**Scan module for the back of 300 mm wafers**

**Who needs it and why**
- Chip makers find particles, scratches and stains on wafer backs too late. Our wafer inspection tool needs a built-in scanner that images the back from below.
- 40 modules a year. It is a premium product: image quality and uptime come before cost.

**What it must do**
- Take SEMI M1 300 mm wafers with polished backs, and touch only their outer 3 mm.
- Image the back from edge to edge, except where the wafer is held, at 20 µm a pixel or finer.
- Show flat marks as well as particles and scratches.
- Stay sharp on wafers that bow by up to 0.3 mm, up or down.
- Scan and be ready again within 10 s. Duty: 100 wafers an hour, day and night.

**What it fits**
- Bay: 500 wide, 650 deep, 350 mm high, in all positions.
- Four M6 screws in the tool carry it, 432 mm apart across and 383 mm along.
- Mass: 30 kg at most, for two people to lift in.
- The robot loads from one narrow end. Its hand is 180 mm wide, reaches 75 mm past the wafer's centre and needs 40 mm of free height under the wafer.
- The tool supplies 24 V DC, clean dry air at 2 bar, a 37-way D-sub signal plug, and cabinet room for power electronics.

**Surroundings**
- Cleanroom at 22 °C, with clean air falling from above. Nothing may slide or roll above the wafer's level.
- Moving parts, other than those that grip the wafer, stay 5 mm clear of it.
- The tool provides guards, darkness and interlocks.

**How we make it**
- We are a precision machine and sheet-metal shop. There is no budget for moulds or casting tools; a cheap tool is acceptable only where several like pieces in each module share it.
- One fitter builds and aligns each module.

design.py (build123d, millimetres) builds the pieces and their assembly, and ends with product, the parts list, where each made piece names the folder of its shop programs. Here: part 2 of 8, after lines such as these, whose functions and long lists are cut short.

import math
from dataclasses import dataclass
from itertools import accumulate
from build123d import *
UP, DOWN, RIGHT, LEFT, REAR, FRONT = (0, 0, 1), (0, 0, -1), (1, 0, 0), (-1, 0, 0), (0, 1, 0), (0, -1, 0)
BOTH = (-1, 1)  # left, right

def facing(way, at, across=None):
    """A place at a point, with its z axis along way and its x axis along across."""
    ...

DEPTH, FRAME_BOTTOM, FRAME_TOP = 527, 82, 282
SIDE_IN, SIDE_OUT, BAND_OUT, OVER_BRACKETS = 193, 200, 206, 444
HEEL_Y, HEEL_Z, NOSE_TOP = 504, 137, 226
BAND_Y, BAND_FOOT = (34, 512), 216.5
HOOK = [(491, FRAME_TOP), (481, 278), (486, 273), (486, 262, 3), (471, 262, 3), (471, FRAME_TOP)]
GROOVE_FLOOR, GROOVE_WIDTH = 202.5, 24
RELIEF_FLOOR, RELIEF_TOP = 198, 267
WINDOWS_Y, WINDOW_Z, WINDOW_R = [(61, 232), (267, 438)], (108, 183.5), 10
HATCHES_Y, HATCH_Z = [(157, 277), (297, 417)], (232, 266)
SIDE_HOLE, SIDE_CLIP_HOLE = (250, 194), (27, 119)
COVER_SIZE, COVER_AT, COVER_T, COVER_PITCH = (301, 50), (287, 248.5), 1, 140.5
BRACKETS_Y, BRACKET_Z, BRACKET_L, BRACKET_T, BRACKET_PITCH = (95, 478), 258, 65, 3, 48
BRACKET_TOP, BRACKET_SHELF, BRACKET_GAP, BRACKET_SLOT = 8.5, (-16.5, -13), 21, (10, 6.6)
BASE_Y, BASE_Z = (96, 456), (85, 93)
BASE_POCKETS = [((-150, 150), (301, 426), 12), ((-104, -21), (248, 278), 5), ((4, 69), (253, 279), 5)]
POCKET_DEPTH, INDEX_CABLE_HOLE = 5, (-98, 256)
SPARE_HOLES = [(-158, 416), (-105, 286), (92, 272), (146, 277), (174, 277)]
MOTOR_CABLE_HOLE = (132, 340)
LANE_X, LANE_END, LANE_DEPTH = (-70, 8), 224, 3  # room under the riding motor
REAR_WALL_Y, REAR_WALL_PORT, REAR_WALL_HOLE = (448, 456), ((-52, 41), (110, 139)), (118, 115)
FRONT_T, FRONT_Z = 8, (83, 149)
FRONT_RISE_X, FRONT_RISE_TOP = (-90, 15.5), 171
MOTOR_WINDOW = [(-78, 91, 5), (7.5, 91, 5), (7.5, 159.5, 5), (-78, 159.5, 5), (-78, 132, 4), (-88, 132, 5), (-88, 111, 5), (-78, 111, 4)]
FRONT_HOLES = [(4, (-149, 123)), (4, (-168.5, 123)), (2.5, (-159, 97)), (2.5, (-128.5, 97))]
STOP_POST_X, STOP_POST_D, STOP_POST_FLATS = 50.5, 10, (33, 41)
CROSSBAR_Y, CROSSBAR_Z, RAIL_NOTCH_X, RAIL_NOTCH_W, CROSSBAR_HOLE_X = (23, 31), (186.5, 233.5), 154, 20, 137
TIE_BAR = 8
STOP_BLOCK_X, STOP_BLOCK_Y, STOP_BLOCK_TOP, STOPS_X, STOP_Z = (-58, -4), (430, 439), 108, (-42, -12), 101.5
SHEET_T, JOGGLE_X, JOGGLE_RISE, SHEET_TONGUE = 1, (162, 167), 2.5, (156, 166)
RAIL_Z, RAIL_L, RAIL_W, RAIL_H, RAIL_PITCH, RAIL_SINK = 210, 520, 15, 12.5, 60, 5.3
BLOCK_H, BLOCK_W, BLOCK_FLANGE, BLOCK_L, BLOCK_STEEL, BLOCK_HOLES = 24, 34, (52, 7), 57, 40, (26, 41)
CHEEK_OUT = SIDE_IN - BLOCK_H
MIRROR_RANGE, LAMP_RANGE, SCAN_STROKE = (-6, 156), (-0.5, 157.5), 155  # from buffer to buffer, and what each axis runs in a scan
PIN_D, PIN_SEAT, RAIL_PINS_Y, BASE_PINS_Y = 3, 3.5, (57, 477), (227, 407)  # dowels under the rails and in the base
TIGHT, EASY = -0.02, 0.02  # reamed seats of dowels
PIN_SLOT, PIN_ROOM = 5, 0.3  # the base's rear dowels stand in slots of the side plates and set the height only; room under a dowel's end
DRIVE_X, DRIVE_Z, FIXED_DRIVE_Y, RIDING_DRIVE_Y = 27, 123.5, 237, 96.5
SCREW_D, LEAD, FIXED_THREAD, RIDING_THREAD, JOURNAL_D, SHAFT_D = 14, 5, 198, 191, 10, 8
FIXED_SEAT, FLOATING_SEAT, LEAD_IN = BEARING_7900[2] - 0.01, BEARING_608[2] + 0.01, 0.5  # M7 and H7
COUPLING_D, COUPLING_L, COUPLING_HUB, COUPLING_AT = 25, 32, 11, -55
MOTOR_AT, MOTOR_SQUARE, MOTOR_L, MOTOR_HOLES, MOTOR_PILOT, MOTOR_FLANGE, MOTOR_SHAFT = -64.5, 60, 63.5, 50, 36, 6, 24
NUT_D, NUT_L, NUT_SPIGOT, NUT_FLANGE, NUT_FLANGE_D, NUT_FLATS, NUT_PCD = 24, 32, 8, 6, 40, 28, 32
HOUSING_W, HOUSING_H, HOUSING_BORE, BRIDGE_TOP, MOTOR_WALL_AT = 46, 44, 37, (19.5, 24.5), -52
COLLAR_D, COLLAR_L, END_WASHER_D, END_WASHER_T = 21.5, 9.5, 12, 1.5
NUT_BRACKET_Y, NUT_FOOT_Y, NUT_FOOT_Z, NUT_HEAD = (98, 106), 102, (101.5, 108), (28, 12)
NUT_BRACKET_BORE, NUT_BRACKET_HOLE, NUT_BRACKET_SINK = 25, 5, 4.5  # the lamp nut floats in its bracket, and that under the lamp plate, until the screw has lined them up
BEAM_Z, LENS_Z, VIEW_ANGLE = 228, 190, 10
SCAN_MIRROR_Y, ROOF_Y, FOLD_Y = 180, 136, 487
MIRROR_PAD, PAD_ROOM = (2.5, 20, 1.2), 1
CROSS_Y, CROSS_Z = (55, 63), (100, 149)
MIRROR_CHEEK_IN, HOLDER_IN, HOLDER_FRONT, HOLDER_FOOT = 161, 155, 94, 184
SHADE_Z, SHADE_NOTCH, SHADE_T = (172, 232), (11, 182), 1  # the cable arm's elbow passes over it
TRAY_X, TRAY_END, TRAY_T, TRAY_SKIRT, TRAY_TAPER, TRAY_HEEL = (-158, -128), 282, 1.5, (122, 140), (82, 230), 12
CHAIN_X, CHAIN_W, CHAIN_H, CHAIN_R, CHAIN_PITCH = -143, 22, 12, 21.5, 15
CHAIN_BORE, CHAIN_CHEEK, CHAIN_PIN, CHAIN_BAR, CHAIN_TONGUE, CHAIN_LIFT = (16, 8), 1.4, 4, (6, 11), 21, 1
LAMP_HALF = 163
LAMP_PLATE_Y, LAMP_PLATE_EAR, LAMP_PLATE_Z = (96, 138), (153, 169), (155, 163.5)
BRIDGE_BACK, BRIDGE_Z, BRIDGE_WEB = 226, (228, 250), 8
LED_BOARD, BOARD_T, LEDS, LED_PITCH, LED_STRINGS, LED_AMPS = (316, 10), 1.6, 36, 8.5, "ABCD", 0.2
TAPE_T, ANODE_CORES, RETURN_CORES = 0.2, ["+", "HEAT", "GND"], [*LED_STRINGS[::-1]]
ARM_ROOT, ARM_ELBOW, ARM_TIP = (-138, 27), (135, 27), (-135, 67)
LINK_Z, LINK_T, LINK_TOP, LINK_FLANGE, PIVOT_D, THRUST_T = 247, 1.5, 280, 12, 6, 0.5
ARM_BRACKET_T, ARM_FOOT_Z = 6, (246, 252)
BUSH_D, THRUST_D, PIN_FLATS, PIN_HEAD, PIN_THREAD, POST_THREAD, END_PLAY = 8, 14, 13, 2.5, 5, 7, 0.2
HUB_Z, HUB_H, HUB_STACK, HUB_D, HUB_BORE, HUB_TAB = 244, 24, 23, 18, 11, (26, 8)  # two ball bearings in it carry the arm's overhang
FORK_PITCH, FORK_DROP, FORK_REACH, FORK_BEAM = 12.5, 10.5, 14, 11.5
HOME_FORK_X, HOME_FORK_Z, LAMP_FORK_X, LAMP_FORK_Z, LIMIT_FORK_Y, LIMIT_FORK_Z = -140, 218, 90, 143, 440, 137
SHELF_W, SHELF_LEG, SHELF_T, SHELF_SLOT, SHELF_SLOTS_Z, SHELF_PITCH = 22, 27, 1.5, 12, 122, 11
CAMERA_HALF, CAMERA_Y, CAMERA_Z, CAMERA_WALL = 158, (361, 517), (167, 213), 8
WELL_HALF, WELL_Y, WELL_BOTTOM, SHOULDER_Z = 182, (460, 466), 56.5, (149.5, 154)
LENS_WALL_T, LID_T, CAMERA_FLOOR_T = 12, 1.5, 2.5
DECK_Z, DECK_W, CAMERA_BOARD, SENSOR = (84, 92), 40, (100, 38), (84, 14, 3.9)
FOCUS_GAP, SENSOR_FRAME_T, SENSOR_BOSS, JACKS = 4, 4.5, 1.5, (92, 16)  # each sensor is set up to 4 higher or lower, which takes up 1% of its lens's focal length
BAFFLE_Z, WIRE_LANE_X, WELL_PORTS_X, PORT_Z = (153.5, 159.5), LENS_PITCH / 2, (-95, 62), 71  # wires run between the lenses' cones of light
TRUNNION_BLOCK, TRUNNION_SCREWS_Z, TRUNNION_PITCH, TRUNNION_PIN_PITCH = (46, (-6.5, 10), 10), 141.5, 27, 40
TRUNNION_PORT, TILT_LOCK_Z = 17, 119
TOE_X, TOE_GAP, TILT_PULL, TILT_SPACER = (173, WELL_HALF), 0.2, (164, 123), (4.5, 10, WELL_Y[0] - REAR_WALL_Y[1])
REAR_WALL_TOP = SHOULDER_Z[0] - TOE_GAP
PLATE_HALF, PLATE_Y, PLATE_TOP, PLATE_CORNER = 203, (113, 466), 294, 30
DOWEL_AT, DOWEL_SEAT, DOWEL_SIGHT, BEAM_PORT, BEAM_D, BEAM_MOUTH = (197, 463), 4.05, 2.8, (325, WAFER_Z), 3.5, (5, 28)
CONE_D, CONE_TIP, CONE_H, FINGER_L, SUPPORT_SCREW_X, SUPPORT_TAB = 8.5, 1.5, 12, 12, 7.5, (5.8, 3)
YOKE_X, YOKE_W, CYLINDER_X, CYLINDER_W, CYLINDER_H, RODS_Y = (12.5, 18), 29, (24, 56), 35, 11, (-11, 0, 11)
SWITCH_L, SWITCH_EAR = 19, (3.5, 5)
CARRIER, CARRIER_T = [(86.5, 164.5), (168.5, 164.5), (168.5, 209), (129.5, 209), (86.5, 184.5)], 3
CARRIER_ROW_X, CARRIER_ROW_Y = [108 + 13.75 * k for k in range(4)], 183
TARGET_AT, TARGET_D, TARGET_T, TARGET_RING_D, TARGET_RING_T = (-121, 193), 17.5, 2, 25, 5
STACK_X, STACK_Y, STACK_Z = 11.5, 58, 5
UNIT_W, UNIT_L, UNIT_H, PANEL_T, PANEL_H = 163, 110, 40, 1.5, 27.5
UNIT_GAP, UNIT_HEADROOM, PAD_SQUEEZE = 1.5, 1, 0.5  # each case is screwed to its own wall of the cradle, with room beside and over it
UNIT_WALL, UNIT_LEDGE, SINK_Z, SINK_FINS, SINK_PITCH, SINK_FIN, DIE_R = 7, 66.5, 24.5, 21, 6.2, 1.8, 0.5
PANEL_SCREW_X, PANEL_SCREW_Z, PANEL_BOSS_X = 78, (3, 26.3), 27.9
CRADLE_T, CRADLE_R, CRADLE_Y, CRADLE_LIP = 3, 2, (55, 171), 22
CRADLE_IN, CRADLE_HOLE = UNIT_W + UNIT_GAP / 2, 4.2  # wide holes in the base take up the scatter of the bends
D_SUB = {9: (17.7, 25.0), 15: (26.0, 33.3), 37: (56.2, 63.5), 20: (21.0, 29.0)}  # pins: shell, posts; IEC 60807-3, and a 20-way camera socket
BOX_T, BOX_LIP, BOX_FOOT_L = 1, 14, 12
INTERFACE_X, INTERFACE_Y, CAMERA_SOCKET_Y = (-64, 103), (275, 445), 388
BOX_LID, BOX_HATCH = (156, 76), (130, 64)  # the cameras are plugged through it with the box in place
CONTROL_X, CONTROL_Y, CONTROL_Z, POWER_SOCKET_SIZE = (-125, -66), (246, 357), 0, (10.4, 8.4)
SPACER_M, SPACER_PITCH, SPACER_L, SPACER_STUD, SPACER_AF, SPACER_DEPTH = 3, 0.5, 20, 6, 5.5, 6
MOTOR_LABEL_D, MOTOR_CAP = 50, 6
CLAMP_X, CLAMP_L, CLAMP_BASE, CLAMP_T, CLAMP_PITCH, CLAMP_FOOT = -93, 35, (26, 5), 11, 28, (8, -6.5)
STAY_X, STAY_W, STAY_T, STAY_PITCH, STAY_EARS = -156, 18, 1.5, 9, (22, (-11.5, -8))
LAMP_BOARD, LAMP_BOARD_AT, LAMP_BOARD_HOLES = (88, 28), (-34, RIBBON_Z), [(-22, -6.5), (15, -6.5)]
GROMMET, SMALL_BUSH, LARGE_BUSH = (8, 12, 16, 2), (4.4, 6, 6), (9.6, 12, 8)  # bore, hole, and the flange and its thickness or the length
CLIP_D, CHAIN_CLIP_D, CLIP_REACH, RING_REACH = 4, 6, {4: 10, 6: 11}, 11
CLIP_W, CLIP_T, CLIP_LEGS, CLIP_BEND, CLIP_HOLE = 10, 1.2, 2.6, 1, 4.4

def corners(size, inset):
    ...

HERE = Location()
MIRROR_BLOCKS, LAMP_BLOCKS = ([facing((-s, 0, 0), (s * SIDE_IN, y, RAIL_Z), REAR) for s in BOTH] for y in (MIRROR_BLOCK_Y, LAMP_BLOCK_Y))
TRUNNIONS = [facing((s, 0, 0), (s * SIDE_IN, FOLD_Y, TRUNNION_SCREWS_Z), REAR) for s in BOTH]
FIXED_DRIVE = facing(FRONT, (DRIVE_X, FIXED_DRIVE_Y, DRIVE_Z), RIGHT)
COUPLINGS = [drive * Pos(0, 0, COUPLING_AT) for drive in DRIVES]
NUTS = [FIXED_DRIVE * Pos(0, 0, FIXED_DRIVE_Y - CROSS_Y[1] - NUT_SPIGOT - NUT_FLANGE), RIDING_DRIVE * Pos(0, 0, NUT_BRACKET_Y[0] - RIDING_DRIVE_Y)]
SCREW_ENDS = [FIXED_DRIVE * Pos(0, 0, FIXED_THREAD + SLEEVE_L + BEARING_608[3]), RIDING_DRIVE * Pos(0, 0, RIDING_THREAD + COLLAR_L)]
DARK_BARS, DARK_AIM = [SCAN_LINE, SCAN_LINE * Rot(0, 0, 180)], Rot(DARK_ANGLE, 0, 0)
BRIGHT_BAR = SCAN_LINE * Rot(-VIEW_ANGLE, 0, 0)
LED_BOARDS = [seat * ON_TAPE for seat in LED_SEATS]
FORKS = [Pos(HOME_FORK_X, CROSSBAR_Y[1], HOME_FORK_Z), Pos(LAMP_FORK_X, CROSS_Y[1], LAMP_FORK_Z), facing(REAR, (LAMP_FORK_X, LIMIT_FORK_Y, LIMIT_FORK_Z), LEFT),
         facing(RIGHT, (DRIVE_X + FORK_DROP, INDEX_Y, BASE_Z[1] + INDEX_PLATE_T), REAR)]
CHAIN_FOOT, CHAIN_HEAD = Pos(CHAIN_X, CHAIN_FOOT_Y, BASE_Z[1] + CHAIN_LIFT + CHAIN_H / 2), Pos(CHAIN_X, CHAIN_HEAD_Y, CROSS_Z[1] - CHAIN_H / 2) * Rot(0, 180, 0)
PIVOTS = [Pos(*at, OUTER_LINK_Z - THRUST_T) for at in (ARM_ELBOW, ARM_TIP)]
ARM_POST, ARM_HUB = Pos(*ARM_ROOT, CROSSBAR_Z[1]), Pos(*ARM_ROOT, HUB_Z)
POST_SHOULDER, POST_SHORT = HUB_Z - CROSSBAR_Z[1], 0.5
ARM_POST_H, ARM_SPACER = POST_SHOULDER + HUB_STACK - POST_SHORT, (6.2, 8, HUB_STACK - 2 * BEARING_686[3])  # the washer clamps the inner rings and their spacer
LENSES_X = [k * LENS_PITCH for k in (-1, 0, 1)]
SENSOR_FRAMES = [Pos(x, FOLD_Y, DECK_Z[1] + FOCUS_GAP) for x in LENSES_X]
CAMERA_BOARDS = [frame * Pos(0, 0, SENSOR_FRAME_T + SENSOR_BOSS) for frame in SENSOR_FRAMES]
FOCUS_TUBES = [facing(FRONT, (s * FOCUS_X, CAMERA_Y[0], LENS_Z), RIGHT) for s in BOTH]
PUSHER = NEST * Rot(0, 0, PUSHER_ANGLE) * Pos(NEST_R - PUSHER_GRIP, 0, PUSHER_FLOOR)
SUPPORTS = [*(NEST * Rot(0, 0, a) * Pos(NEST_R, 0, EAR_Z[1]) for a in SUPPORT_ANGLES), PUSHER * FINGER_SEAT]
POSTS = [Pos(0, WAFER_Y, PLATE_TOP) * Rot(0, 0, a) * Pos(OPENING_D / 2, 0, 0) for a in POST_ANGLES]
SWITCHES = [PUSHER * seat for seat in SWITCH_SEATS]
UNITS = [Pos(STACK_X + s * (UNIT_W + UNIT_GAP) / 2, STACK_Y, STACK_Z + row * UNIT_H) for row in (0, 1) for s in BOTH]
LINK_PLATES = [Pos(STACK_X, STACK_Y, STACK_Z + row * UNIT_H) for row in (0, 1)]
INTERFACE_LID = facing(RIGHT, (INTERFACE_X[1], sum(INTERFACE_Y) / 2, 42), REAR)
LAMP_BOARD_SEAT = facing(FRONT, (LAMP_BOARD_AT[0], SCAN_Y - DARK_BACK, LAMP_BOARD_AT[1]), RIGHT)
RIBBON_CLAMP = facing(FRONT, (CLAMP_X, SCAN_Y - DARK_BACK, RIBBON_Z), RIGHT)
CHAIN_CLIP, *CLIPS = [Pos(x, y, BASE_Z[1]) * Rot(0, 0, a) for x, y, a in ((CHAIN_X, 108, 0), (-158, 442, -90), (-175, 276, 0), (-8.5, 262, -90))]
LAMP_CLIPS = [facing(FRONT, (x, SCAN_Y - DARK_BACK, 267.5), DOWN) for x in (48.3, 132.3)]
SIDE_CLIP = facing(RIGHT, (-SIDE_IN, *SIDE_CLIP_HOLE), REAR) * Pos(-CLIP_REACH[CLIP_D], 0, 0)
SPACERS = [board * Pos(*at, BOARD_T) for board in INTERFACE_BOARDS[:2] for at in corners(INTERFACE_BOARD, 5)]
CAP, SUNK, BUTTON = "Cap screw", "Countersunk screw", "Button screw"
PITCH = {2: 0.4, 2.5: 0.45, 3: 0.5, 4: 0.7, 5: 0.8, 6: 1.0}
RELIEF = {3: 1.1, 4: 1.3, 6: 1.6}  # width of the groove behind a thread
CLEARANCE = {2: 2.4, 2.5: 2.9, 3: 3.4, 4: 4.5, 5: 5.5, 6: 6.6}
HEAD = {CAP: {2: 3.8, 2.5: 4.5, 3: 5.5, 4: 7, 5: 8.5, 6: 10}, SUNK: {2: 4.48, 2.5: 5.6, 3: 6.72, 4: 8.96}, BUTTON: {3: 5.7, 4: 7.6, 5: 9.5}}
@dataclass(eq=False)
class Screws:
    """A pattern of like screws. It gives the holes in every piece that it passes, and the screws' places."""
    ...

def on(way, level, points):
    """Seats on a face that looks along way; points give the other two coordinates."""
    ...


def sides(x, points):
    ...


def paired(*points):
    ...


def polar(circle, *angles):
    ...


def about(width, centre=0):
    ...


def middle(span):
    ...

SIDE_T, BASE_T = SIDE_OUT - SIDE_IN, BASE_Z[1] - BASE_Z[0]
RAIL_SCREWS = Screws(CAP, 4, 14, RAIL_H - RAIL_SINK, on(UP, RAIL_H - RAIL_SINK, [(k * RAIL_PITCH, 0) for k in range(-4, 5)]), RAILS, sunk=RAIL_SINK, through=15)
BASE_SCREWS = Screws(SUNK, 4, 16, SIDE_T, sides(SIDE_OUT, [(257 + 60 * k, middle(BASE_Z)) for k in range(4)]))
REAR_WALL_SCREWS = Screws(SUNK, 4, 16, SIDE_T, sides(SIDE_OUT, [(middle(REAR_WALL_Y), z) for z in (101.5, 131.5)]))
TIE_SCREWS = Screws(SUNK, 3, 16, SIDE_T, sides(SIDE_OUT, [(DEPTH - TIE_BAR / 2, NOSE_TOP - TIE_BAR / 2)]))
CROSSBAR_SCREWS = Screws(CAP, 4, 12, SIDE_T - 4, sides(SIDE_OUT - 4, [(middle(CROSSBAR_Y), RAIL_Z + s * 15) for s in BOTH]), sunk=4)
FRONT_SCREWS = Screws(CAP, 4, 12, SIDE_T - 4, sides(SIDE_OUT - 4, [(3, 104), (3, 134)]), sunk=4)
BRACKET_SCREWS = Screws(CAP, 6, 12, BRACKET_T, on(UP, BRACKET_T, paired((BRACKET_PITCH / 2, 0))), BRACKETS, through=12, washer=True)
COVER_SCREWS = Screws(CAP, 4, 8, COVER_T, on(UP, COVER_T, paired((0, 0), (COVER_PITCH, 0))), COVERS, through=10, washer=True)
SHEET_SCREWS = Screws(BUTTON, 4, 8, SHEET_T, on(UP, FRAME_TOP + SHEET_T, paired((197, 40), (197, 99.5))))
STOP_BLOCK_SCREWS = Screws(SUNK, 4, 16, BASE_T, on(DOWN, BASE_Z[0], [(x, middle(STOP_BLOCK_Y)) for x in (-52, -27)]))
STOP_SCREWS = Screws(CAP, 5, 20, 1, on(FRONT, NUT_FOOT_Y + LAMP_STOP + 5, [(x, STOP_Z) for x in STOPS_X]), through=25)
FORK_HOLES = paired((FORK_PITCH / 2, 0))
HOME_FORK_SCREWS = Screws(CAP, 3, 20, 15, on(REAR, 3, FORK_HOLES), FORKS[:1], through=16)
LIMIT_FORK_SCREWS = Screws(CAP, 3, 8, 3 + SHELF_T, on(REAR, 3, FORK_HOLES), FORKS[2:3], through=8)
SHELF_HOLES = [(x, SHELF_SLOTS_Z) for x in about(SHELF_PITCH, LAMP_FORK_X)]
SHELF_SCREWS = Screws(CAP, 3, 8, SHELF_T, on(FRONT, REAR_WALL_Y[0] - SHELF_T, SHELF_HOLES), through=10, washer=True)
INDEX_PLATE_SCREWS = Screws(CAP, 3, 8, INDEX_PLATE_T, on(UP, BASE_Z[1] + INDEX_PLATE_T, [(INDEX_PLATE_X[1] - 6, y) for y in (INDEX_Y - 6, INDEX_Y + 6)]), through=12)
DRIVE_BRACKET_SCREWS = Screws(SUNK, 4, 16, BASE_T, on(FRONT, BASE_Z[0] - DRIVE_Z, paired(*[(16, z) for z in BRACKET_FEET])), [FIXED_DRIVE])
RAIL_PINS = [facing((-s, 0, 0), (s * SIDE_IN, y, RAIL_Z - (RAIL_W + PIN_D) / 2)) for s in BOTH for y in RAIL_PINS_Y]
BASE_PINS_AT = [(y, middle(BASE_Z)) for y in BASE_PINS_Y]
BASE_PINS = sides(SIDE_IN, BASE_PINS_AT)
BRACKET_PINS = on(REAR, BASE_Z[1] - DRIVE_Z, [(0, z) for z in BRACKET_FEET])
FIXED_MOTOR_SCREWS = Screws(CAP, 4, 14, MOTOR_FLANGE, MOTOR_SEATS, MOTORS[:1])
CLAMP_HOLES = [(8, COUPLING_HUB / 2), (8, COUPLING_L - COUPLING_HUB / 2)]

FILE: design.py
FIXED_CLAMP_SCREWS, RIDING_CLAMP_SCREWS = (Screws(CAP, 3, 8, 3, on(REAR, 3, CLAMP_HOLES), [coupling], sunk=10, through=15) for coupling in COUPLINGS)
NUT_HOLES = polar(NUT_PCD, 30, 150, 210, 330)
FIXED_NUT_SCREWS = Screws(CAP, 4, 12, NUT_FLANGE, on(DOWN, NUT_SPIGOT, NUT_HOLES), NUTS[:1], through=15)
RIDING_NUT_SCREWS = Screws(CAP, 4, 12, NUT_FLANGE, on(UP, NUT_SPIGOT + NUT_FLANGE, NUT_HOLES), NUTS[1:], through=15)
FIXED_END_SCREW, RIDING_END_SCREW = (Screws(CAP, 4, 8, END_WASHER_T, [Pos(0, 0, END_WASHER_T)], [end]) for end in SCREW_ENDS)

MIRROR_BLOCK_SCREWS = Screws(CAP, 5, 16, 8, on(UP, SIDE_IN - MIRROR_CHEEK_IN, corners(BLOCK_HOLES, 0)), MIRROR_BLOCKS, through=16)
CROSS_SCREWS = Screws(CAP, 4, 16, 8, on(FRONT, CROSS_Y[0], paired((CHEEK_OUT - 4, 118), (CHEEK_OUT - 4, 136))), washer=True)
HOLDER_SCREWS = Screws(SUNK, 4, 14, 8, sides(CHEEK_OUT, [(81, 177.5), (99, 177.5)]), through=15)
SHADE_SCREWS = Screws(BUTTON, 3, 6, SHADE_T, on(FRONT, HOLDER_FRONT - SHADE_T, paired(*[(middle((HOLDER_IN, MIRROR_CHEEK_IN)), z) for z in (194, 205)])))
TRAY_SCREWS = Screws(BUTTON, 3, 6, TRAY_T, on(UP, CROSS_Z[1] + TRAY_T, [(CHAIN_X - 1.5 + s * 9.5, middle(CROSS_Y)) for s in BOTH]))
CHAIN_HOLES, CHAIN_FLOOR = paired((7.5, 4.5 - CHAIN_TONGUE)), (CHAIN_H - CHAIN_BORE[1]) / 2
CHAIN_SEATS = on(UP, -CHAIN_BORE[1] / 2, CHAIN_HOLES)
NUT_SEATS = [(FORKS[0], on(FRONT, -11, FORK_HOLES)), (CHAIN_HEAD, CHAIN_SEATS), (FORKS[2], on(FRONT, -SHELF_T, FORK_HOLES))]
CHAIN_HEAD_SCREWS = Screws(BUTTON, 3, 8, TRAY_T + CHAIN_FLOOR, on(DOWN, -CHAIN_H / 2 - TRAY_T, CHAIN_HOLES), [CHAIN_HEAD], through=8)
CHAIN_FOOT_SCREWS = Screws(BUTTON, 3, 8, CHAIN_LIFT + CHAIN_FLOOR, CHAIN_SEATS, [CHAIN_FOOT], through=9, washer=True)
HOME_FLAG_SCREWS = Screws(BUTTON, 3, 8, 1, on(RIGHT, 1 - MIRROR_CHEEK_IN, [(y, HOME_FORK_Z - FORK_DROP) for y in (68, 76)]), through=10)

LAMP_BLOCK_SCREWS = Screws(BUTTON, 5, 12, 6, on(UP, SIDE_IN - LAMP_HALF, corners(BLOCK_HOLES, 0)), LAMP_BLOCKS, through=14)
LAMP_PLATE_SCREWS = Screws(SUNK, 3, 10, 6, sides(CHEEK_OUT, [(y, middle(LAMP_PLATE_Z)) for y in (103, 133, 163)]))
BRIDGE_SCREWS = Screws(SUNK, 3, 12, 6, sides(CHEEK_OUT, [(199, 231), (222, 243)]))
DARK_SCREWS = Screws(SUNK, 4, 14, 6, sides(CHEEK_OUT, [(37, -27), (52, -27)]), DARK_BARS)
BRIGHT_SCREWS = Screws(SUNK, 3, 12, 6, sides(CHEEK_OUT, paired((4, -42.3))), [BRIGHT_BAR])
LED_SCREWS = Screws(CAP, 2, 5, BOARD_T + TAPE_T, on(UP, BOARD_T, paired((5 * LED_PITCH, 0), (15 * LED_PITCH, 0))), LED_BOARDS)
LAMP_BOARD_SCREWS = Screws(BUTTON, 3, 6, BOARD_T, on(UP, BOARD_T, LAMP_BOARD_HOLES), [LAMP_BOARD_SEAT])
BRIDGE_COVER_SCREWS = Screws(CAP, 3, 6, 1, on(REAR, BRIDGE_BACK + 1, paired((0, 238), (51, 238))), through=10)
CLAMP_BASE_SCREWS = Screws(SUNK, 3, 12, CLAMP_BASE[1], on(UP, CLAMP_BASE[1], paired(CLAMP_FOOT)), [RIBBON_CLAMP])
RIBBON_CLAMP_SCREWS = Screws(CAP, 3, 16, CLAMP_T, on(UP, CLAMP_BASE[1] + CLAMP_T, [(0, y) for y in about(CLAMP_PITCH)]), [RIBBON_CLAMP], through=17)
NUT_BRACKET_HOLES = [(x - DRIVE_X, y + NUT_BRACKET_Y[0] + NUT_HEAD[0] / 2) for x, y in corners((HOUSING_W, NUT_HEAD[0]), 5)]
NUT_BRACKET_SCREWS = Screws(CAP, 4, 12, LAMP_PLATE_Z[1] - LAMP_PLATE_Z[0] - NUT_BRACKET_SINK, on(UP, LAMP_PLATE_Z[1] - NUT_BRACKET_SINK, NUT_BRACKET_HOLES), sunk=NUT_BRACKET_SINK, through=17.5)
LAMP_FLAG_SCREWS = Screws(BUTTON, 3, 6, 1, on(DOWN, LAMP_PLATE_Z[0] - 1, [(LAMP_FORK_X - 10, y) for y in (102, 113)]), through=10)
ARM_BRACKET_SCREWS = Screws(SUNK, 3, 12, 6, on(LEFT, -CHEEK_OUT, [(y, middle(ARM_FOOT_Z)) for y in (115, 126)]))
ELBOW_SCREW = Screws(BUTTON, 3, 6, LINK_T, [facing(DOWN, (0, 0, -LINK_T))], PIVOTS[:1], washer=True)
ROOT_SCREW = Screws(BUTTON, 4, 8, POST_SHORT, [Pos(0, 0, ARM_POST_H + POST_SHORT)], [ARM_POST], washer=True)
STAY_SCREWS = Screws(BUTTON, 3, 8, STAY_T, on(UP, CROSSBAR_Z[1] + STAY_T, [(x, middle(CROSSBAR_Y)) for x in about(STAY_PITCH, STAY_X)]))
HUB_SCREWS = Screws(SUNK, 2, 8, LINK_T, on(FRONT, -1 - LINK_T, [(x, z) for x in (15, 22.5) for z in (10, 20.5)]), [ARM_HUB], through=LINK_T + HUB_TAB[1])

WALL_X, END_X, LENS_WALL_Y = CAMERA_HALF - CAMERA_WALL / 2, WELL_HALF - CAMERA_WALL / 2, CAMERA_Y[0] + 5
LENS_WALL_SCREWS = Screws(SUNK, 3, 16, CAMERA_WALL, sides(CAMERA_HALF, [(LENS_WALL_Y, LENS_Z + s * 15.5) for s in BOTH]))
TOP_BAR_SCREWS = Screws(CAP, 3, 16, CAMERA_WALL, sides(CAMERA_HALF, [(511, 208)]))
BOTTOM_BAR_SCREWS = Screws(CAP, 3, 16, CAMERA_WALL, sides(WELL_HALF, [(505, 60.5), (513, 60.5)]))
WELL_FRONT_SCREWS = Screws(SUNK, 3, 16, CAMERA_WALL, sides(WELL_HALF, [(middle(WELL_Y) + 0.5, z) for z in (100, 130)]))
DECK_SCREWS = Screws(SUNK, 3, 16, CAMERA_WALL, sides(WELL_HALF, [(FOLD_Y + s * 12, middle(DECK_Z)) for s in BOTH]))
SHOULDER_T = SHOULDER_Z[1] - SHOULDER_Z[0]
SHOULDER_SCREWS = Screws(SUNK, 3, 12, SHOULDER_T, on(UP, SHOULDER_Z[1], paired((END_X, 468), (END_X, 512))))
CAMERA_SIDE_SCREWS = Screws(SUNK, 3, 12, SHOULDER_T, on(DOWN, SHOULDER_Z[0], paired((WALL_X, 472), (WALL_X, 504))))
BAFFLE_SCREWS = Screws(SUNK, 3, 12, 6, on(FRONT, WELL_Y[0], [(x, middle(BAFFLE_Z)) for x in (-128, 68, 128)]))
PARTITION_SCREWS = Screws(BUTTON, 3, 6, SHEET_T, on(UP, CAMERA_Z[0] + SHEET_T, [(x, middle(WELL_Y)) for x in LENSES_X]))
CAMERA_BOARD_SCREWS = Screws(CAP, 3, 6, BOARD_T, on(UP, BOARD_T, corners(CAMERA_BOARD, 4)), CAMERA_BOARDS, through=8)
JACK_L, PULL_HOLES = DECK_Z[1] + FOCUS_GAP - DECK_Z[0], paired((JACKS[0] / 2, 0))
PULL_SCREWS = Screws(CAP, 3, 20, JACK_L, on(DOWN, -JACK_L, PULL_HOLES), SENSOR_FRAMES, through=20, washer=True)
CAMERA_FLOOR_SCREWS = Screws(SUNK, 2.5, 8, CAMERA_FLOOR_T, on(DOWN, CAMERA_Z[0] - CAMERA_FLOOR_T, paired((WALL_X, 409), (WALL_X, 445), (136, LENS_WALL_Y), (62, LENS_WALL_Y))))
LID_SCREWS = Screws(BUTTON, 3, 8, LID_T, on(UP, CAMERA_Z[1] + LID_T, paired((WALL_X, 392), (WALL_X, 497), (54.5, 510), (54.5, LENS_WALL_Y), (131.5, LENS_WALL_Y))))
BACK_SCREWS = Screws(BUTTON, 3, 8, LID_T, on(REAR, CAMERA_Y[1] + LID_T, paired((0, 210), (102, 210), (WALL_X, 188), (END_X, 133), (END_X, 84), (0, 59.5), (122.5, 59.5))))
WELL_BOTTOM_SCREWS = Screws(BUTTON, 3, 8, LID_T, on(DOWN, WELL_BOTTOM - LID_T, paired((END_X, FOLD_Y), (140, middle(WELL_Y)), (60, 507))))
FOCUS_SCREWS = Screws(CAP, 3, 16, LENS_WALL_T, on(DOWN, -LENS_WALL_T, paired((8, -8))), FOCUS_TUBES)
TRUNNION_SCREWS = Screws(SUNK, 4, 14, SIDE_T, on(UP, SIDE_T, paired((TRUNNION_PITCH / 2, 0))), TRUNNIONS, through=SIDE_T + TRUNNION_BLOCK[2])
TRUNNION_PINS = [(y, TRUNNION_SCREWS_Z) for y in (FOLD_Y - TRUNNION_PIN_PITCH / 2, FOLD_Y + TRUNNION_PIN_PITCH / 2)]
TILT_SCREWS = Screws(CAP, 4, 14, WELL_Y[0] - REAR_WALL_Y[0] - 4, on(FRONT, REAR_WALL_Y[0] + 4, paired(TILT_PULL)), sunk=4, through=15)

PLATE_SCREWS = Screws(CAP, 4, 20, PLATE_TOP - FRAME_TOP, on(UP, PLATE_TOP, paired(*[(198, y) for y in (174, 294, 424)])), washer=True)
SUPPORT_SCREWS = Screws(CAP, 3, 8, 3, [Pos(SUPPORT_SCREW_X, 0, 3)], SUPPORTS[:2], through=9)
FINGER_SCREW = Screws(CAP, 3, 8, 3, SUPPORT_SCREWS.seats, SUPPORTS[2:], through=9)
YOKE_SCREWS = Screws(CAP, 2, 5, 2, on(LEFT, YOKE_X[0] - 2, paired((8, CYLINDER_H / 2))), [PUSHER], through=6)
CYLINDER_SCREWS = Screws(CAP, 3, 12, 8, on(UP, 8, [(32, s * 5.5) for s in BOTH]), [PUSHER], sunk=3, through=13)
SWITCH_SCREWS = Screws(CAP, 2, 5, 2, [Pos(*SWITCH_EAR, 2)], SWITCHES)
POST_SCREWS = Screws(CAP, 4, 12, 5, on(UP, 5, [(12, 0), (24, 0)]), POSTS, through=14, washer=True)
CARRIER_SCREWS = Screws(CAP, 3, 10, CARRIER_T, on(UP, PLATE_TOP + CARRIER_T, [(163.5, 203.5), (163.5, 169), (92.5, 169.5), *[(x, CARRIER_ROW_Y) for x in CARRIER_ROW_X[:2]]]), through=16, washer=True)
TARGET_SCREW = Screws(BUTTON, 3, 6, 0, on(UP, PLATE_TOP, [(TARGET_AT[0] - 15, TARGET_AT[1])]), through=9, washer=True)
BEAM_SCREWS = Screws(CAP, 3, 6, 0, on(LEFT, -PLATE_HALF, [(318.5, 289), (335, 289)]))

PANEL_HOLES = paired((0, PANEL_SCREW_Z[0]), (PANEL_BOSS_X, PANEL_SCREW_Z[1]), *[(PANEL_SCREW_X, z) for z in PANEL_SCREW_Z])
BACK_PANEL_SCREWS = Screws(CAP, 2.5, 8, PANEL_T, on(REAR, UNIT_L, PANEL_HOLES), UNITS)
LEFT_PANEL_SCREWS, RIGHT_PANEL_SCREWS = (Screws(CAP, 2.5, 8, PANEL_T, on(FRONT, 0, [p for p in PANEL_HOLES if p[0] != -s * PANEL_SCREW_X]), UNITS[k::2]) for k, s in enumerate(BOTH))
LINK_SCREWS = Screws(CAP, 2.5, 8, PANEL_T + 1, on(FRONT, -1, paired(*[((UNIT_W + UNIT_GAP) / 2 - PANEL_SCREW_X, z) for z in PANEL_SCREW_Z])), LINK_PLATES)

SINK_SCREWS = Screws(CAP, 3, 10, 5, on(UP, SINK_Z + 5, paired((70.5, 8), (70.5, UNIT_L - 8))), UNITS, through=13)
UNIT_HOLES = [(UNIT_L / 2 + s * 34, 27) for s in BOTH]
LEFT_UNIT_SCREWS, RIGHT_UNIT_SCREWS = (Screws(SUNK, 4, 10, CRADLE_T, on((s, 0, 0), s * (UNIT_W / 2 + CRADLE_T), UNIT_HOLES), UNITS[k::2], through=CRADLE_T + UNIT_WALL)
                                       for k, s in enumerate(BOTH))
CRADLE_SCREWS = Screws(BUTTON, 3, 6, BASE_T - CRADLE_T - 2, on(UP, BASE_Z[1] - 2, [(STACK_X + s * (UNIT_W - 12), y) for s in BOTH for y in (122, 162)]), sunk=2, through=7)
INTERFACE_SCREWS = Screws(BUTTON, 4, 8, BOX_T, on(DOWN, BASE_Z[0] - BOX_T, [(INTERFACE_X[0] - 8, 433), (INTERFACE_X[1] + 8, 433), (INTERFACE_X[1] + 8, 282)]), through=10)
BOX_LID_SCREWS = Screws(BUTTON, 3, 6, BOX_T, on(UP, BOX_T, corners(BOX_LID, 6)), [INTERFACE_LID])
CONTROL_SCREWS = Screws(BUTTON, 4, 8, BOX_T, on(DOWN, BASE_Z[0] - BOX_T, [(x, CONTROL_Y[0] - 8) for x in (-115, -76)]), through=10)
CONTROL_PANEL_SCREW = Screws(BUTTON, 4, 8, BOX_T, on(DOWN, BASE_Z[0] - BOX_T, [(CONTROL_X[0] - 8, 277)]), through=10)
CHAIN_CLIP_SCREW, CLIP_SCREWS = (Screws(CAP, 4, 8, CLIP_LEGS, [Pos(CLIP_REACH[d], 0, CLIP_LEGS)], clips, through=11, washer=True) for d, clips in ((CHAIN_CLIP_D, [CHAIN_CLIP]), (CLIP_D, CLIPS)))
EARTH_SCREWS = Screws(CAP, 4, 8, 0, on(FRONT, WELL_Y[0], [(-166, 72), (-152, 72)]), through=8, washer=True)
LAMP_CLIP_SCREWS = Screws(CAP, 4, 8, CLIP_SCREWS.grip, CLIP_SCREWS.seats, LAMP_CLIPS, washer=True)
SIDE_CLIP_SCREW = Screws(CAP, 4, 8, CLIP_SCREWS.grip, CLIP_SCREWS.seats, [SIDE_CLIP], washer=True)
INTERFACE_BOARD_SCREWS = Screws(CAP, 3, 6, BOARD_T, [Pos(0, 0, SPACER_L + BOARD_T)], SPACERS[4:])


# ---------------------------------------------------------------- sketches and features
def outline(points):
    """A polygon; a third figure rounds that corner."""
    with BuildSketch(mode=Mode.PRIVATE) as sketch:
        with BuildLine():
            Polyline(*[p[:2] for p in points], close=True)
        make_face()
        for p in points:
            if len(p) == 3:
                fillet(sketch.vertices().sort_by_distance((*p[:2], 0))[0], p[2])
    return sketch.sketch


def rect(u, v, r=0):
    return outline([(a, b, r) if r else (a, b) for a, b in ((u[0], v[0]), (u[1], v[0]), (u[1], v[1]), (u[0], v[1]))])


def repeated(shape, centres, *sizes, **options):
    with BuildSketch(mode=Mode.PRIVATE) as sketch:
        with Locations(*(centres or [(0, 0)])):
            shape(*sizes, **options)
    return sketch.sketch


def discs(d, *centres):
    return repeated(Circle, centres, d / 2)


def bars(width, height, *centres):
    return repeated(Rectangle, centres, width, height)


def slots(length, width, *centres, angle=0):
    return repeated(SlotOverall, centres, length, width, rotation=angle)


def hexagon(flats):
    return repeated(RegularPolygon, (), flats / 2, 6, major_radius=False)


def row(count, pitch):
    return [(k - (count - 1) / 2) * pitch for k in range(count)]


def folded(line, t, r):
    """The section of a bent sheet, from its middle line, thickness and inside radius."""
    points = [Vector(p) for p in line]
    ways = [(b - a).normalized() for a, b in zip(points, points[1:])]
    faces = {-1: [], 1: []}
    for p, before, after in zip(points, ways[:1] + ways, ways + ways[-1:]):
        mitre, turn = Vector(UP).cross(before + after) / (1 + before.dot(after)), before.cross(after).Z
        for s in BOTH:
            q = p + mitre * (s * t / 2)
            faces[s].append((q.X, q.Y, r if s * turn > 0 else r + t) if abs(turn) > 1e-6 else (q.X, q.Y))
    return outline(faces[-1] + faces[1][::-1])


def slanted(place, points):
    """The (y, z) of points that are given in a place tilted about x."""
    return [tuple((place * Pos(0, *p)).position)[1:] for p in points]


def pad(sketch, axis, span, mode=Mode.ADD):
    """Extrudes a sketch along x (drawn in y, z), y (in x, z) or z (in x, y) between two levels."""
    plane, way = {"x": (Plane.YZ, RIGHT), "y": (Plane.XZ, REAR), "z": (Plane.XY, UP)}[axis]
    extrude(Pos(Vector(way) * min(span)) * (plane * sketch), abs(span[1] - span[0]), dir=way, mode=mode)


def cut(sketch, axis, span=(-600, 600)):
    pad(sketch, axis, span, Mode.SUBTRACT)


def trim(sketch, axis):
    pad(sketch, axis, (-600, 600), Mode.INTERSECT)


def turn(profile, mode=Mode.ADD):
    """Revolves (diameter, z) points about z."""
    points = list(dict.fromkeys((d / 2, *rest) for d, *rest in profile))
    return revolve(Plane.XZ * outline(points), Axis.Z, mode=mode)


def drill(*patterns, at=None):
    """Counterbores, clearance holes and threads of screw patterns. at: the patterns' place in this piece, if it has its own origin."""
    for s in patterns:
        clear, pitch, head = CLEARANCE[s.d], PITCH[s.d], HEAD[s.kind][s.d]
        if s.kind == SUNK:
            mouth = [(0, 0), (head + 0.1, 0), (clear, (clear - head - 0.1) / 2), (clear, -s.grip)]
        elif s.sunk:
            mouth = [(0, s.sunk), (head + 1, s.sunk), (head + 1, 0), (clear, 0), (clear, -s.grip)]
        else:
            mouth = [(0, 0), (clear, 0), (clear, -s.grip)] if s.grip else [(0, 0)]
        tapped, core = s.through or s.length - s.lift + 1.5 * pitch, s.d - pitch
        floor = [(0, -tapped)] if s.through else [(core, -tapped), (core, -tapped - 1.5 * pitch), (0, -tapped - 1.5 * pitch - 0.3 * core)]
        tool = turn([*mouth, (s.d, -s.grip), (s.d, -tapped), *floor], Mode.PRIVATE)
        with Locations(*(s.places if at is None else [at * seat for seat in s.seats])):
            add(tool, mode=Mode.SUBTRACT)


def blind(d, depth, places, core=None):
    """Blind holes under places that look outward. core: the drill that goes before a reamer or a tap."""
    core = core or d
    under = depth + (core < d)
    tool = turn([(0, 0), (d, 0), (d, -depth), (core, -depth), (core, -under), (0, -under - 0.3 * core)], Mode.PRIVATE)
    with Locations(*places):
        add(tool, mode=Mode.SUBTRACT)


def dowel_seats(d, fit, depth, places):
    blind(d + fit, depth + PIN_ROOM, places, d - 0.2)


def opposite(places):
    return [place * Rot(180, 0, 0) for place in places]


def seat(d, depth, place):
    """A bore with a lead-in, under a place that looks outward."""
    tool = turn([(0, 0), (d + 2 * LEAD_IN, 0), (d, -LEAD_IN), (d, -depth), (0, -depth)], Mode.PRIVATE)
    add(place * tool, mode=Mode.SUBTRACT)


def stud(d, length):
    """The profile of a threaded end under z = 0, from its chamfer to the relief at the shoulder."""
    root, relief = round(d - 1.5 * PITCH[d], 1), RELIEF[d]
    return [(0, -length), (root, -length), (d, (d - root) / 2 - length), (d, -relief), (root, -relief), (root, 0)]


def mirror_seat(place, glass):
    """A round-ended slot for the end of a mirror, with room behind it for the pad that presses the mirror's face on the slot's wall."""
    edge, (_, width, t) = place.y_axis.direction, glass
    angle, (bed, room) = math.degrees(math.atan2(edge.Z, edge.Y)), slanted(place, [(0, -t / 2 - 0.05), (0, -t / 2 - PAD_ROOM)])
    return slots(width + t + 0.2, t + 0.1, bed, angle=angle) + slots(MIRROR_PAD[1] + t + 1, t, room, angle=angle)


def d_shape(width, height, centre=(0, 0)):
    """A D-sub shell: sides at 10 degrees, the wide edge up."""
    (u, v), lean = centre, height / 2 * math.tan(math.radians(10))
    return outline([(u + i * (width / 2 + j * lean), v + j * height / 2, 0.28 * height) for i, j in ((-1, -1), (1, -1), (1, 1), (-1, 1))])


def connector_hole(pins, centre, axis, span):
    shell, posts = D_SUB[pins]
    cut(d_shape(shell + 0.8, 9.8, centre), axis, span)
    cut(discs(3.1, *[(centre[0] + s * posts / 2, centre[1]) for s in BOTH]), axis, span)


def left_hand(piece):
    with BuildPart() as p:
        add(mirror(piece, about=Plane.YZ, mode=Mode.PRIVATE))
    return p.part


def ring(bore, outside, height):
    with BuildPart() as p:
        turn([(bore, 0), (outside, 0), (outside, height), (bore, height)])
    return p.part


def card(size, t, r=0, holes=(), d=3.4):
    """A flat rectangle on z = 0: a board, cover or label."""
    with BuildPart() as p:
        pad(rect(about(size[0]), about(size[1]), r), "z", (0, t))
        if holes:
            cut(discs(d, *holes), "z")
    return p.part


# ---------------------------------------------------------------- pieces: frame
def make_right_side_plate():
    step = BAND_OUT - SIDE_OUT
    with BuildPart() as p:
        pad(outline([(0, FRAME_BOTTOM), (HEEL_Y, FRAME_BOTTOM), (HEEL_Y, HEEL_Z, 6), (DEPTH, HEEL_Z), (DEPTH, NOSE_TOP), (BAND_Y[1], NOSE_TOP, 3),  # round corner over the nose
                     (BAND_Y[1], FRAME_TOP), *HOOK, (0, FRAME_TOP)]), "x", (SIDE_IN, BAND_OUT))
        cut(outline([(SIDE_OUT, 0), (BAND_OUT, 0), (BAND_OUT, BAND_FOOT + step), (SIDE_OUT, BAND_FOOT)]), "y")
        for end in ((0, BAND_Y[0]), (BAND_Y[1], DEPTH)):
            cut(rect((SIDE_OUT, BAND_OUT), end), "z")
        for y in BRACKETS_Y:  # room for the heads of the host's screws
            cut(rect((GROOVE_FLOOR, BAND_OUT), about(GROOVE_WIDTH, y)), "z")
        cut(rect((BAND_Y[0] + 6, DEPTH), (NOSE_TOP, RELIEF_TOP), 6), "x", (SIDE_IN, RELIEF_FLOOR))
        for y in WINDOWS_Y:
            cut(rect(y, WINDOW_Z, WINDOW_R), "x")
        for y in HATCHES_Y:
            cut(rect(y, HATCH_Z, 6), "x")
        cut(discs(TRUNNION_PORT, (FOLD_Y, TRUNNION_SCREWS_Z)), "x")
        cut(discs(PIN_D + TIGHT, *TRUNNION_PINS), "x")
        cut(discs(5, SIDE_HOLE), "x")
        cut(discs(4, SIDE_CLIP_HOLE, (FOLD_Y, TILT_LOCK_Z)), "x")  # M4
        dowel_seats(4, TIGHT, 6.5, on(UP, FRAME_TOP, [DOWEL_AT]))
        dowel_seats(PIN_D, TIGHT, PIN_SEAT, RAIL_PINS)
        dowel_seats(PIN_D, EASY, PIN_SEAT, on(LEFT, SIDE_IN, BASE_PINS_AT[:1]))
        cut(slots(PIN_SLOT, PIN_D + EASY, BASE_PINS_AT[1]), "x", (SIDE_IN, SIDE_IN + PIN_SEAT + PIN_ROOM))
        drill(RAIL_SCREWS, BASE_SCREWS, REAR_WALL_SCREWS, TIE_SCREWS, CROSSBAR_SCREWS, FRONT_SCREWS, BRACKET_SCREWS, COVER_SCREWS, SHEET_SCREWS, PLATE_SCREWS, TRUNNION_SCREWS)
    return p.part


def make_left_side_plate():
    return left_hand(make_right_side_plate())


def make_base_plate():
    with BuildPart() as p:
        pad(rect((-SIDE_IN, SIDE_IN), BASE_Y), "z", BASE_Z)
        for x, y, r in BASE_POCKETS:
            cut(rect(x, y, r), "z", (BASE_Z[1] - POCKET_DEPTH, BASE_Z[1]))
        cut(rect(LANE_X, (0, LANE_END), 6), "z", (BASE_Z[1] - LANE_DEPTH, BASE_Z[1]))
        for s in BOTH:  # seats of the cradle's lips
            cut(rect(about(CRADLE_LIP + 10, STACK_X + s * (CRADLE_IN + CRADLE_T - CRADLE_LIP / 2)), (0, CRADLE_Y[1] + 5), 4.5), "z", (BASE_Z[0], BASE_Z[0] + CRADLE_T))
        cut(discs(SMALL_BUSH[1], INDEX_CABLE_HOLE) + discs(LARGE_BUSH[1], MOTOR_CABLE_HOLE), "z")
        cut(discs(4, *SPARE_HOLES), "z")  # M4
        cut(discs(CRADLE_HOLE, *[tuple(at.position)[:2] for at in CRADLE_SCREWS.places]), "z")
        dowel_seats(PIN_D, TIGHT, 10 - PIN_SEAT, BASE_PINS)
        dowel_seats(PIN_D, EASY, PIN_SEAT, [FIXED_DRIVE * pin for pin in BRACKET_PINS])
        drill(BASE_SCREWS, STOP_BLOCK_SCREWS, DRIVE_BRACKET_SCREWS, CRADLE_SCREWS, INTERFACE_SCREWS, CONTROL_SCREWS, CONTROL_PANEL_SCREW, CHAIN_CLIP_SCREW, CLIP_SCREWS, INDEX_PLATE_SCREWS, CHAIN_FOOT_SCREWS)
    return p.part


def make_rear_wall():
    with BuildPart() as p:
        pad(rect((-SIDE_IN, SIDE_IN), (BASE_Z[1], REAR_WALL_TOP)), "y", REAR_WALL_Y)
        cut(rect(*REAR_WALL_PORT, 4), "y")  # the riding screw's end runs into it
        cut(discs(4, *paired(REAR_WALL_HOLE)), "y")  # M4
        drill(REAR_WALL_SCREWS, TILT_SCREWS, SHELF_SCREWS)
    return p.part


def make_front_plate():
    (low, high), (left, right) = FRONT_Z, FRONT_RISE_X
    with BuildPart() as p:
        pad(outline([(-SIDE_IN, low), (SIDE_IN, low), (SIDE_IN, high), (right, high, 4), (right, FRONT_RISE_TOP), (left, FRONT_RISE_TOP), (left, high, 4), (-SIDE_IN, high)]), "y", (0, FRONT_T))
        cut(outline(MOTOR_WINDOW), "y")
        cut(discs(FLOATING_SEAT, (DRIVE_X, DRIVE_Z)), "y")
        chamfer(p.edges(Select.LAST).filter_by(GeomType.CIRCLE), LEAD_IN)
        for d, at in [*FRONT_HOLES, (6, (STOP_POST_X, DRIVE_Z))]:
            cut(discs(d, at), "y")
        drill(FRONT_SCREWS)
    return p.part


def make_crossbar():
    with BuildPart() as p:
        pad(rect((-SIDE_IN, SIDE_IN), CROSSBAR_Z), "y", CROSSBAR_Y)
        for s in BOTH:
            cut(rect((s * RAIL_NOTCH_X, s * BAND_OUT), about(RAIL_NOTCH_W, RAIL_Z), 3.5), "y")
        cut(discs(3, (CROSSBAR_HOLE_X, RAIL_Z)), "y")
        blind(4, POST_THREAD + 1.5, on(UP, CROSSBAR_Z[1], [ARM_ROOT]), 4 - PITCH[4])
        drill(CROSSBAR_SCREWS, HOME_FORK_SCREWS, STAY_SCREWS)
    return p.part


def make_fork_tab():
    with BuildPart() as p:
        pad(rect(about(27), about(11, -0.5), 0.5), "y", (-11, -8))
        drill(HOME_FORK_SCREWS, at=HERE)
    return p.part


def make_fork_bracket():
    """The limit fork lies on it; the slots set its height."""
    wall, shelf = REAR_WALL_Y[0] - SHELF_T / 2, LIMIT_FORK_Z - SHELF_T / 2
    with BuildPart() as p:
        pad(folded([(REAR_WALL_Y[0] - SHELF_LEG, shelf), (wall, shelf), (wall, LIMIT_FORK_Z - SHELF_LEG)], SHELF_T, SHELF_T), "x", about(SHELF_W, LAMP_FORK_X))
        cut(slots(SHELF_SLOT, CLEARANCE[3], *SHELF_HOLES, angle=90), "y")
        drill(LIMIT_FORK_SCREWS)
    return p.part


def make_tie_bar():
    with BuildPart() as p:
        pad(rect((DEPTH - TIE_BAR, DEPTH), (NOSE_TOP - TIE_BAR, NOSE_TOP)), "x", (-SIDE_IN, SIDE_IN))
        drill(TIE_SCREWS)
    return p.part


def make_mount_bracket():
    reach, (under, over) = OVER_BRACKETS / 2 - BAND_OUT, BRACKET_SHELF
    with BuildPart() as p:
        pad(outline([(under, 0), (BRACKET_TOP, 0), (BRACKET_TOP, BRACKET_T), (over, BRACKET_T), (over, reach), (under, reach)]), "x", about(BRACKET_L))
        cut(rect(about(BRACKET_GAP), (over, 2 * BRACKET_TOP)), "z")
        cut(slots(*BRACKET_SLOT, (0, reach - 6)), "y")
        drill(BRACKET_SCREWS, at=HERE)
    return p.part


def make_side_cover():
    return card(COVER_SIZE, COVER_T, 3, paired((0, 0), (COVER_PITCH, 0)), CLEARANCE[4])


def make_top_sheet():
    low, (inner, outer), edge = FRAME_TOP + SHEET_T / 2, JOGGLE_X, PLATE_Y[0] - 0.5
    section = [(inner, low + JOGGLE_RISE), (outer, low), (BAND_OUT, low)]
    plan = [(SIDE_OUT, 0), (SIDE_OUT, BAND_Y[0]), (BAND_OUT, BAND_Y[0]), (BAND_OUT, edge + PLATE_CORNER + BAND_OUT - PLATE_HALF),
            (PLATE_HALF - PLATE_CORNER, edge), (SHEET_TONGUE[0], edge), SHEET_TONGUE]
    with BuildPart() as p:
        pad(folded([(-x, z) for x, z in section[::-1]] + section, SHEET_T, SHEET_T), "y", (0, SHEET_TONGUE[1]))
        trim(outline(plan + [(-x, y) for x, y in plan[::-1]]), "z")
        cut(rect(about(20, PUSHER.position.X + 2), about(14, SHEET_TONGUE[1]), 3), "z")  # room for the pusher
        drill(SHEET_SCREWS)
    return p.part


def make_stop_block():
    with BuildPart() as p:
        pad(rect(STOP_BLOCK_X, STOP_BLOCK_Y), "z", (BASE_Z[1], STOP_BLOCK_TOP))
        drill(STOP_BLOCK_SCREWS, STOP_SCREWS)
    return p.part


def make_stop_post():
    """It keeps the mirror carriage off the home fork while its ball nut is unscrewed."""
    reach, d = CROSS_Y[0] + MIRROR_RANGE[0] - 1 - FRONT_T, STOP_POST_D
    with BuildPart() as p:
        turn([*stud(6, FRONT_T), (d, 0), (d, reach - 0.5), (d - 1, reach), (0, reach)])
        cut(bars(2, d, *paired((d / 2, 0))), "z", STOP_POST_FLATS)
    return p.part


def rail_section(play=0.0):
    half = [(RAIL_W / 2 + play, 0), (RAIL_W / 2 + play, 3), (5.5 + play, 5), (5.5 + play, 7.5), (RAIL_W / 2 + play, 9.5), (RAIL_W / 2 + play, 11), (6 + play, RAIL_H + play)]
    return outline(half + [(-y, z) for y, z in half[::-1]])


def make_rail():
    with BuildPart() as p:
        pad(rail_section(), "x", about(RAIL_L))
        drill(RAIL_SCREWS, at=HERE)
    return p.part


def make_guide_block():
    with BuildPart() as p:
        pad(rect(about(BLOCK_W), (4.5, BLOCK_H - 1), 1.5), "x", about(BLOCK_L))
        pad(rect(about(BLOCK_FLANGE[0]), (BLOCK_H - BLOCK_FLANGE[1], BLOCK_H)), "x", about(BLOCK_STEEL))
        pad(discs(5, (0, 18)), "x", (0, BLOCK_L / 2 + 5))  # grease nipple
        pad(discs(4, *paired((11, 14))), "x", about(BLOCK_L + 2))  # screws of the end seals
        cut(rail_section(0.03), "x")
        cut(discs(5, *corners(BLOCK_HOLES, 0)), "z")
    return p.part


def make_fork_sensor():
    with BuildPart() as p:
        pad(rect(about(19.5), (-FORK_DROP - 3.5, 4), 1), "y", (0, 3))
        pad(bars(4, 7, *paired((4.5, -FORK_DROP))), "y", (0, FORK_REACH))
        cut(discs(3.2, *FORK_HOLES), "y")
    return p.part


# ---------------------------------------------------------------- pieces: drives
def motor_section(square, notch):
    """A square with its corners cut back for the screw heads."""
    half = square / 2
    quarter = [Vector(half, notch), Vector(notch, notch), Vector(notch, half)]
    return outline([(*tuple(q.rotate(Axis.Z, a))[:2], r) for a in (0, 90, 180, 270) for q, r in zip(quarter, (3, 4.5, 3))])


def make_motor():
    cover_screws = corners((32, 52), 0)
    with BuildPart() as p:
        pad(rect(about(MOTOR_SQUARE), about(MOTOR_SQUARE), 4), "z", (-MOTOR_FLANGE, 0))
        pad(motor_section(MOTOR_SQUARE - 0.8, 20.4), "z", (-MOTOR_L, 0))  # stator
        for span in ((-20, 0), (-MOTOR_L, -43)):  # end bells
            pad(motor_section(MOTOR_SQUARE, 20.8), "z", span)
        chamfer(p.faces().sort_by(Axis.Z)[0].edges(), 0.8)
        cut(motor_section(MOTOR_SQUARE + 2, 21.8) - motor_section(MOTOR_SQUARE - 1.2, 20.2), "z", about(0.6, MOTOR_CAP - MOTOR_L))  # seam of the rear cap
        pad(outline([(29, -15.5), (39.5, -14, 2), (39.5, 14, 2), (29, 15.5)]), "z", (1.5 - MOTOR_L, -43))  # cable outlet
        pad(discs(MOTOR_PILOT - 0.04), "z", (0, 1.5))
        cut(discs(SHAFT_D + 0.1), "z", (-30, 2))
        for x, y in cover_screws:  # the screws lie in open corner pockets
            cut(rect(about(12, x + math.copysign(2.6, x)), about(12, y + math.copysign(2.6, y)), 3.4), "z", (-MOTOR_L, 2.5 - MOTOR_L))
        pad(discs(5, *cover_screws), "z", (0.5 - MOTOR_L, 2.5 - MOTOR_L))
        for size in ((3, 0.7), (0.7, 3)):
            cut(bars(*size, *cover_screws), "z", (-MOTOR_L, 1.7 - MOTOR_L))
        drill(FIXED_MOTOR_SCREWS, at=HERE)
    return p.part


def make_motor_shaft():
    with BuildPart() as p:
        turn([(0, -30), (SHAFT_D, -30), (SHAFT_D, MOTOR_SHAFT - 0.5), (SHAFT_D - 1, MOTOR_SHAFT), (0, MOTOR_SHAFT)])
        cut(rect((3.5, 5), about(SHAFT_D)), "z", (4, MOTOR_SHAFT))
    return p.part


def make_coupling():
    waves = [(d, COUPLING_HUB + 2 * k + dz) for k in range(5) for d, dz in ((18, 0), (18, 0.6), (23, 0.6), (23, 1.4), (18, 1.4))]
    far = COUPLING_L - COUPLING_HUB
    with BuildPart() as p:
        turn([(SHAFT_D, 0), (COUPLING_D, 0), (COUPLING_D, COUPLING_HUB), *waves, (18, far), (COUPLING_D, far), (COUPLING_D, COUPLING_L), (SHAFT_D, COUPLING_L),
              (SHAFT_D, far), (16, far), (16, COUPLING_HUB), (SHAFT_D, COUPLING_HUB)])
        for span in ((0, COUPLING_HUB - 1), (far + 1, COUPLING_L)):  # slits of the clamp hubs
            cut(rect((0, COUPLING_D), about(1)), "z", span)
        drill(FIXED_CLAMP_SCREWS, at=HERE)
    return p.part
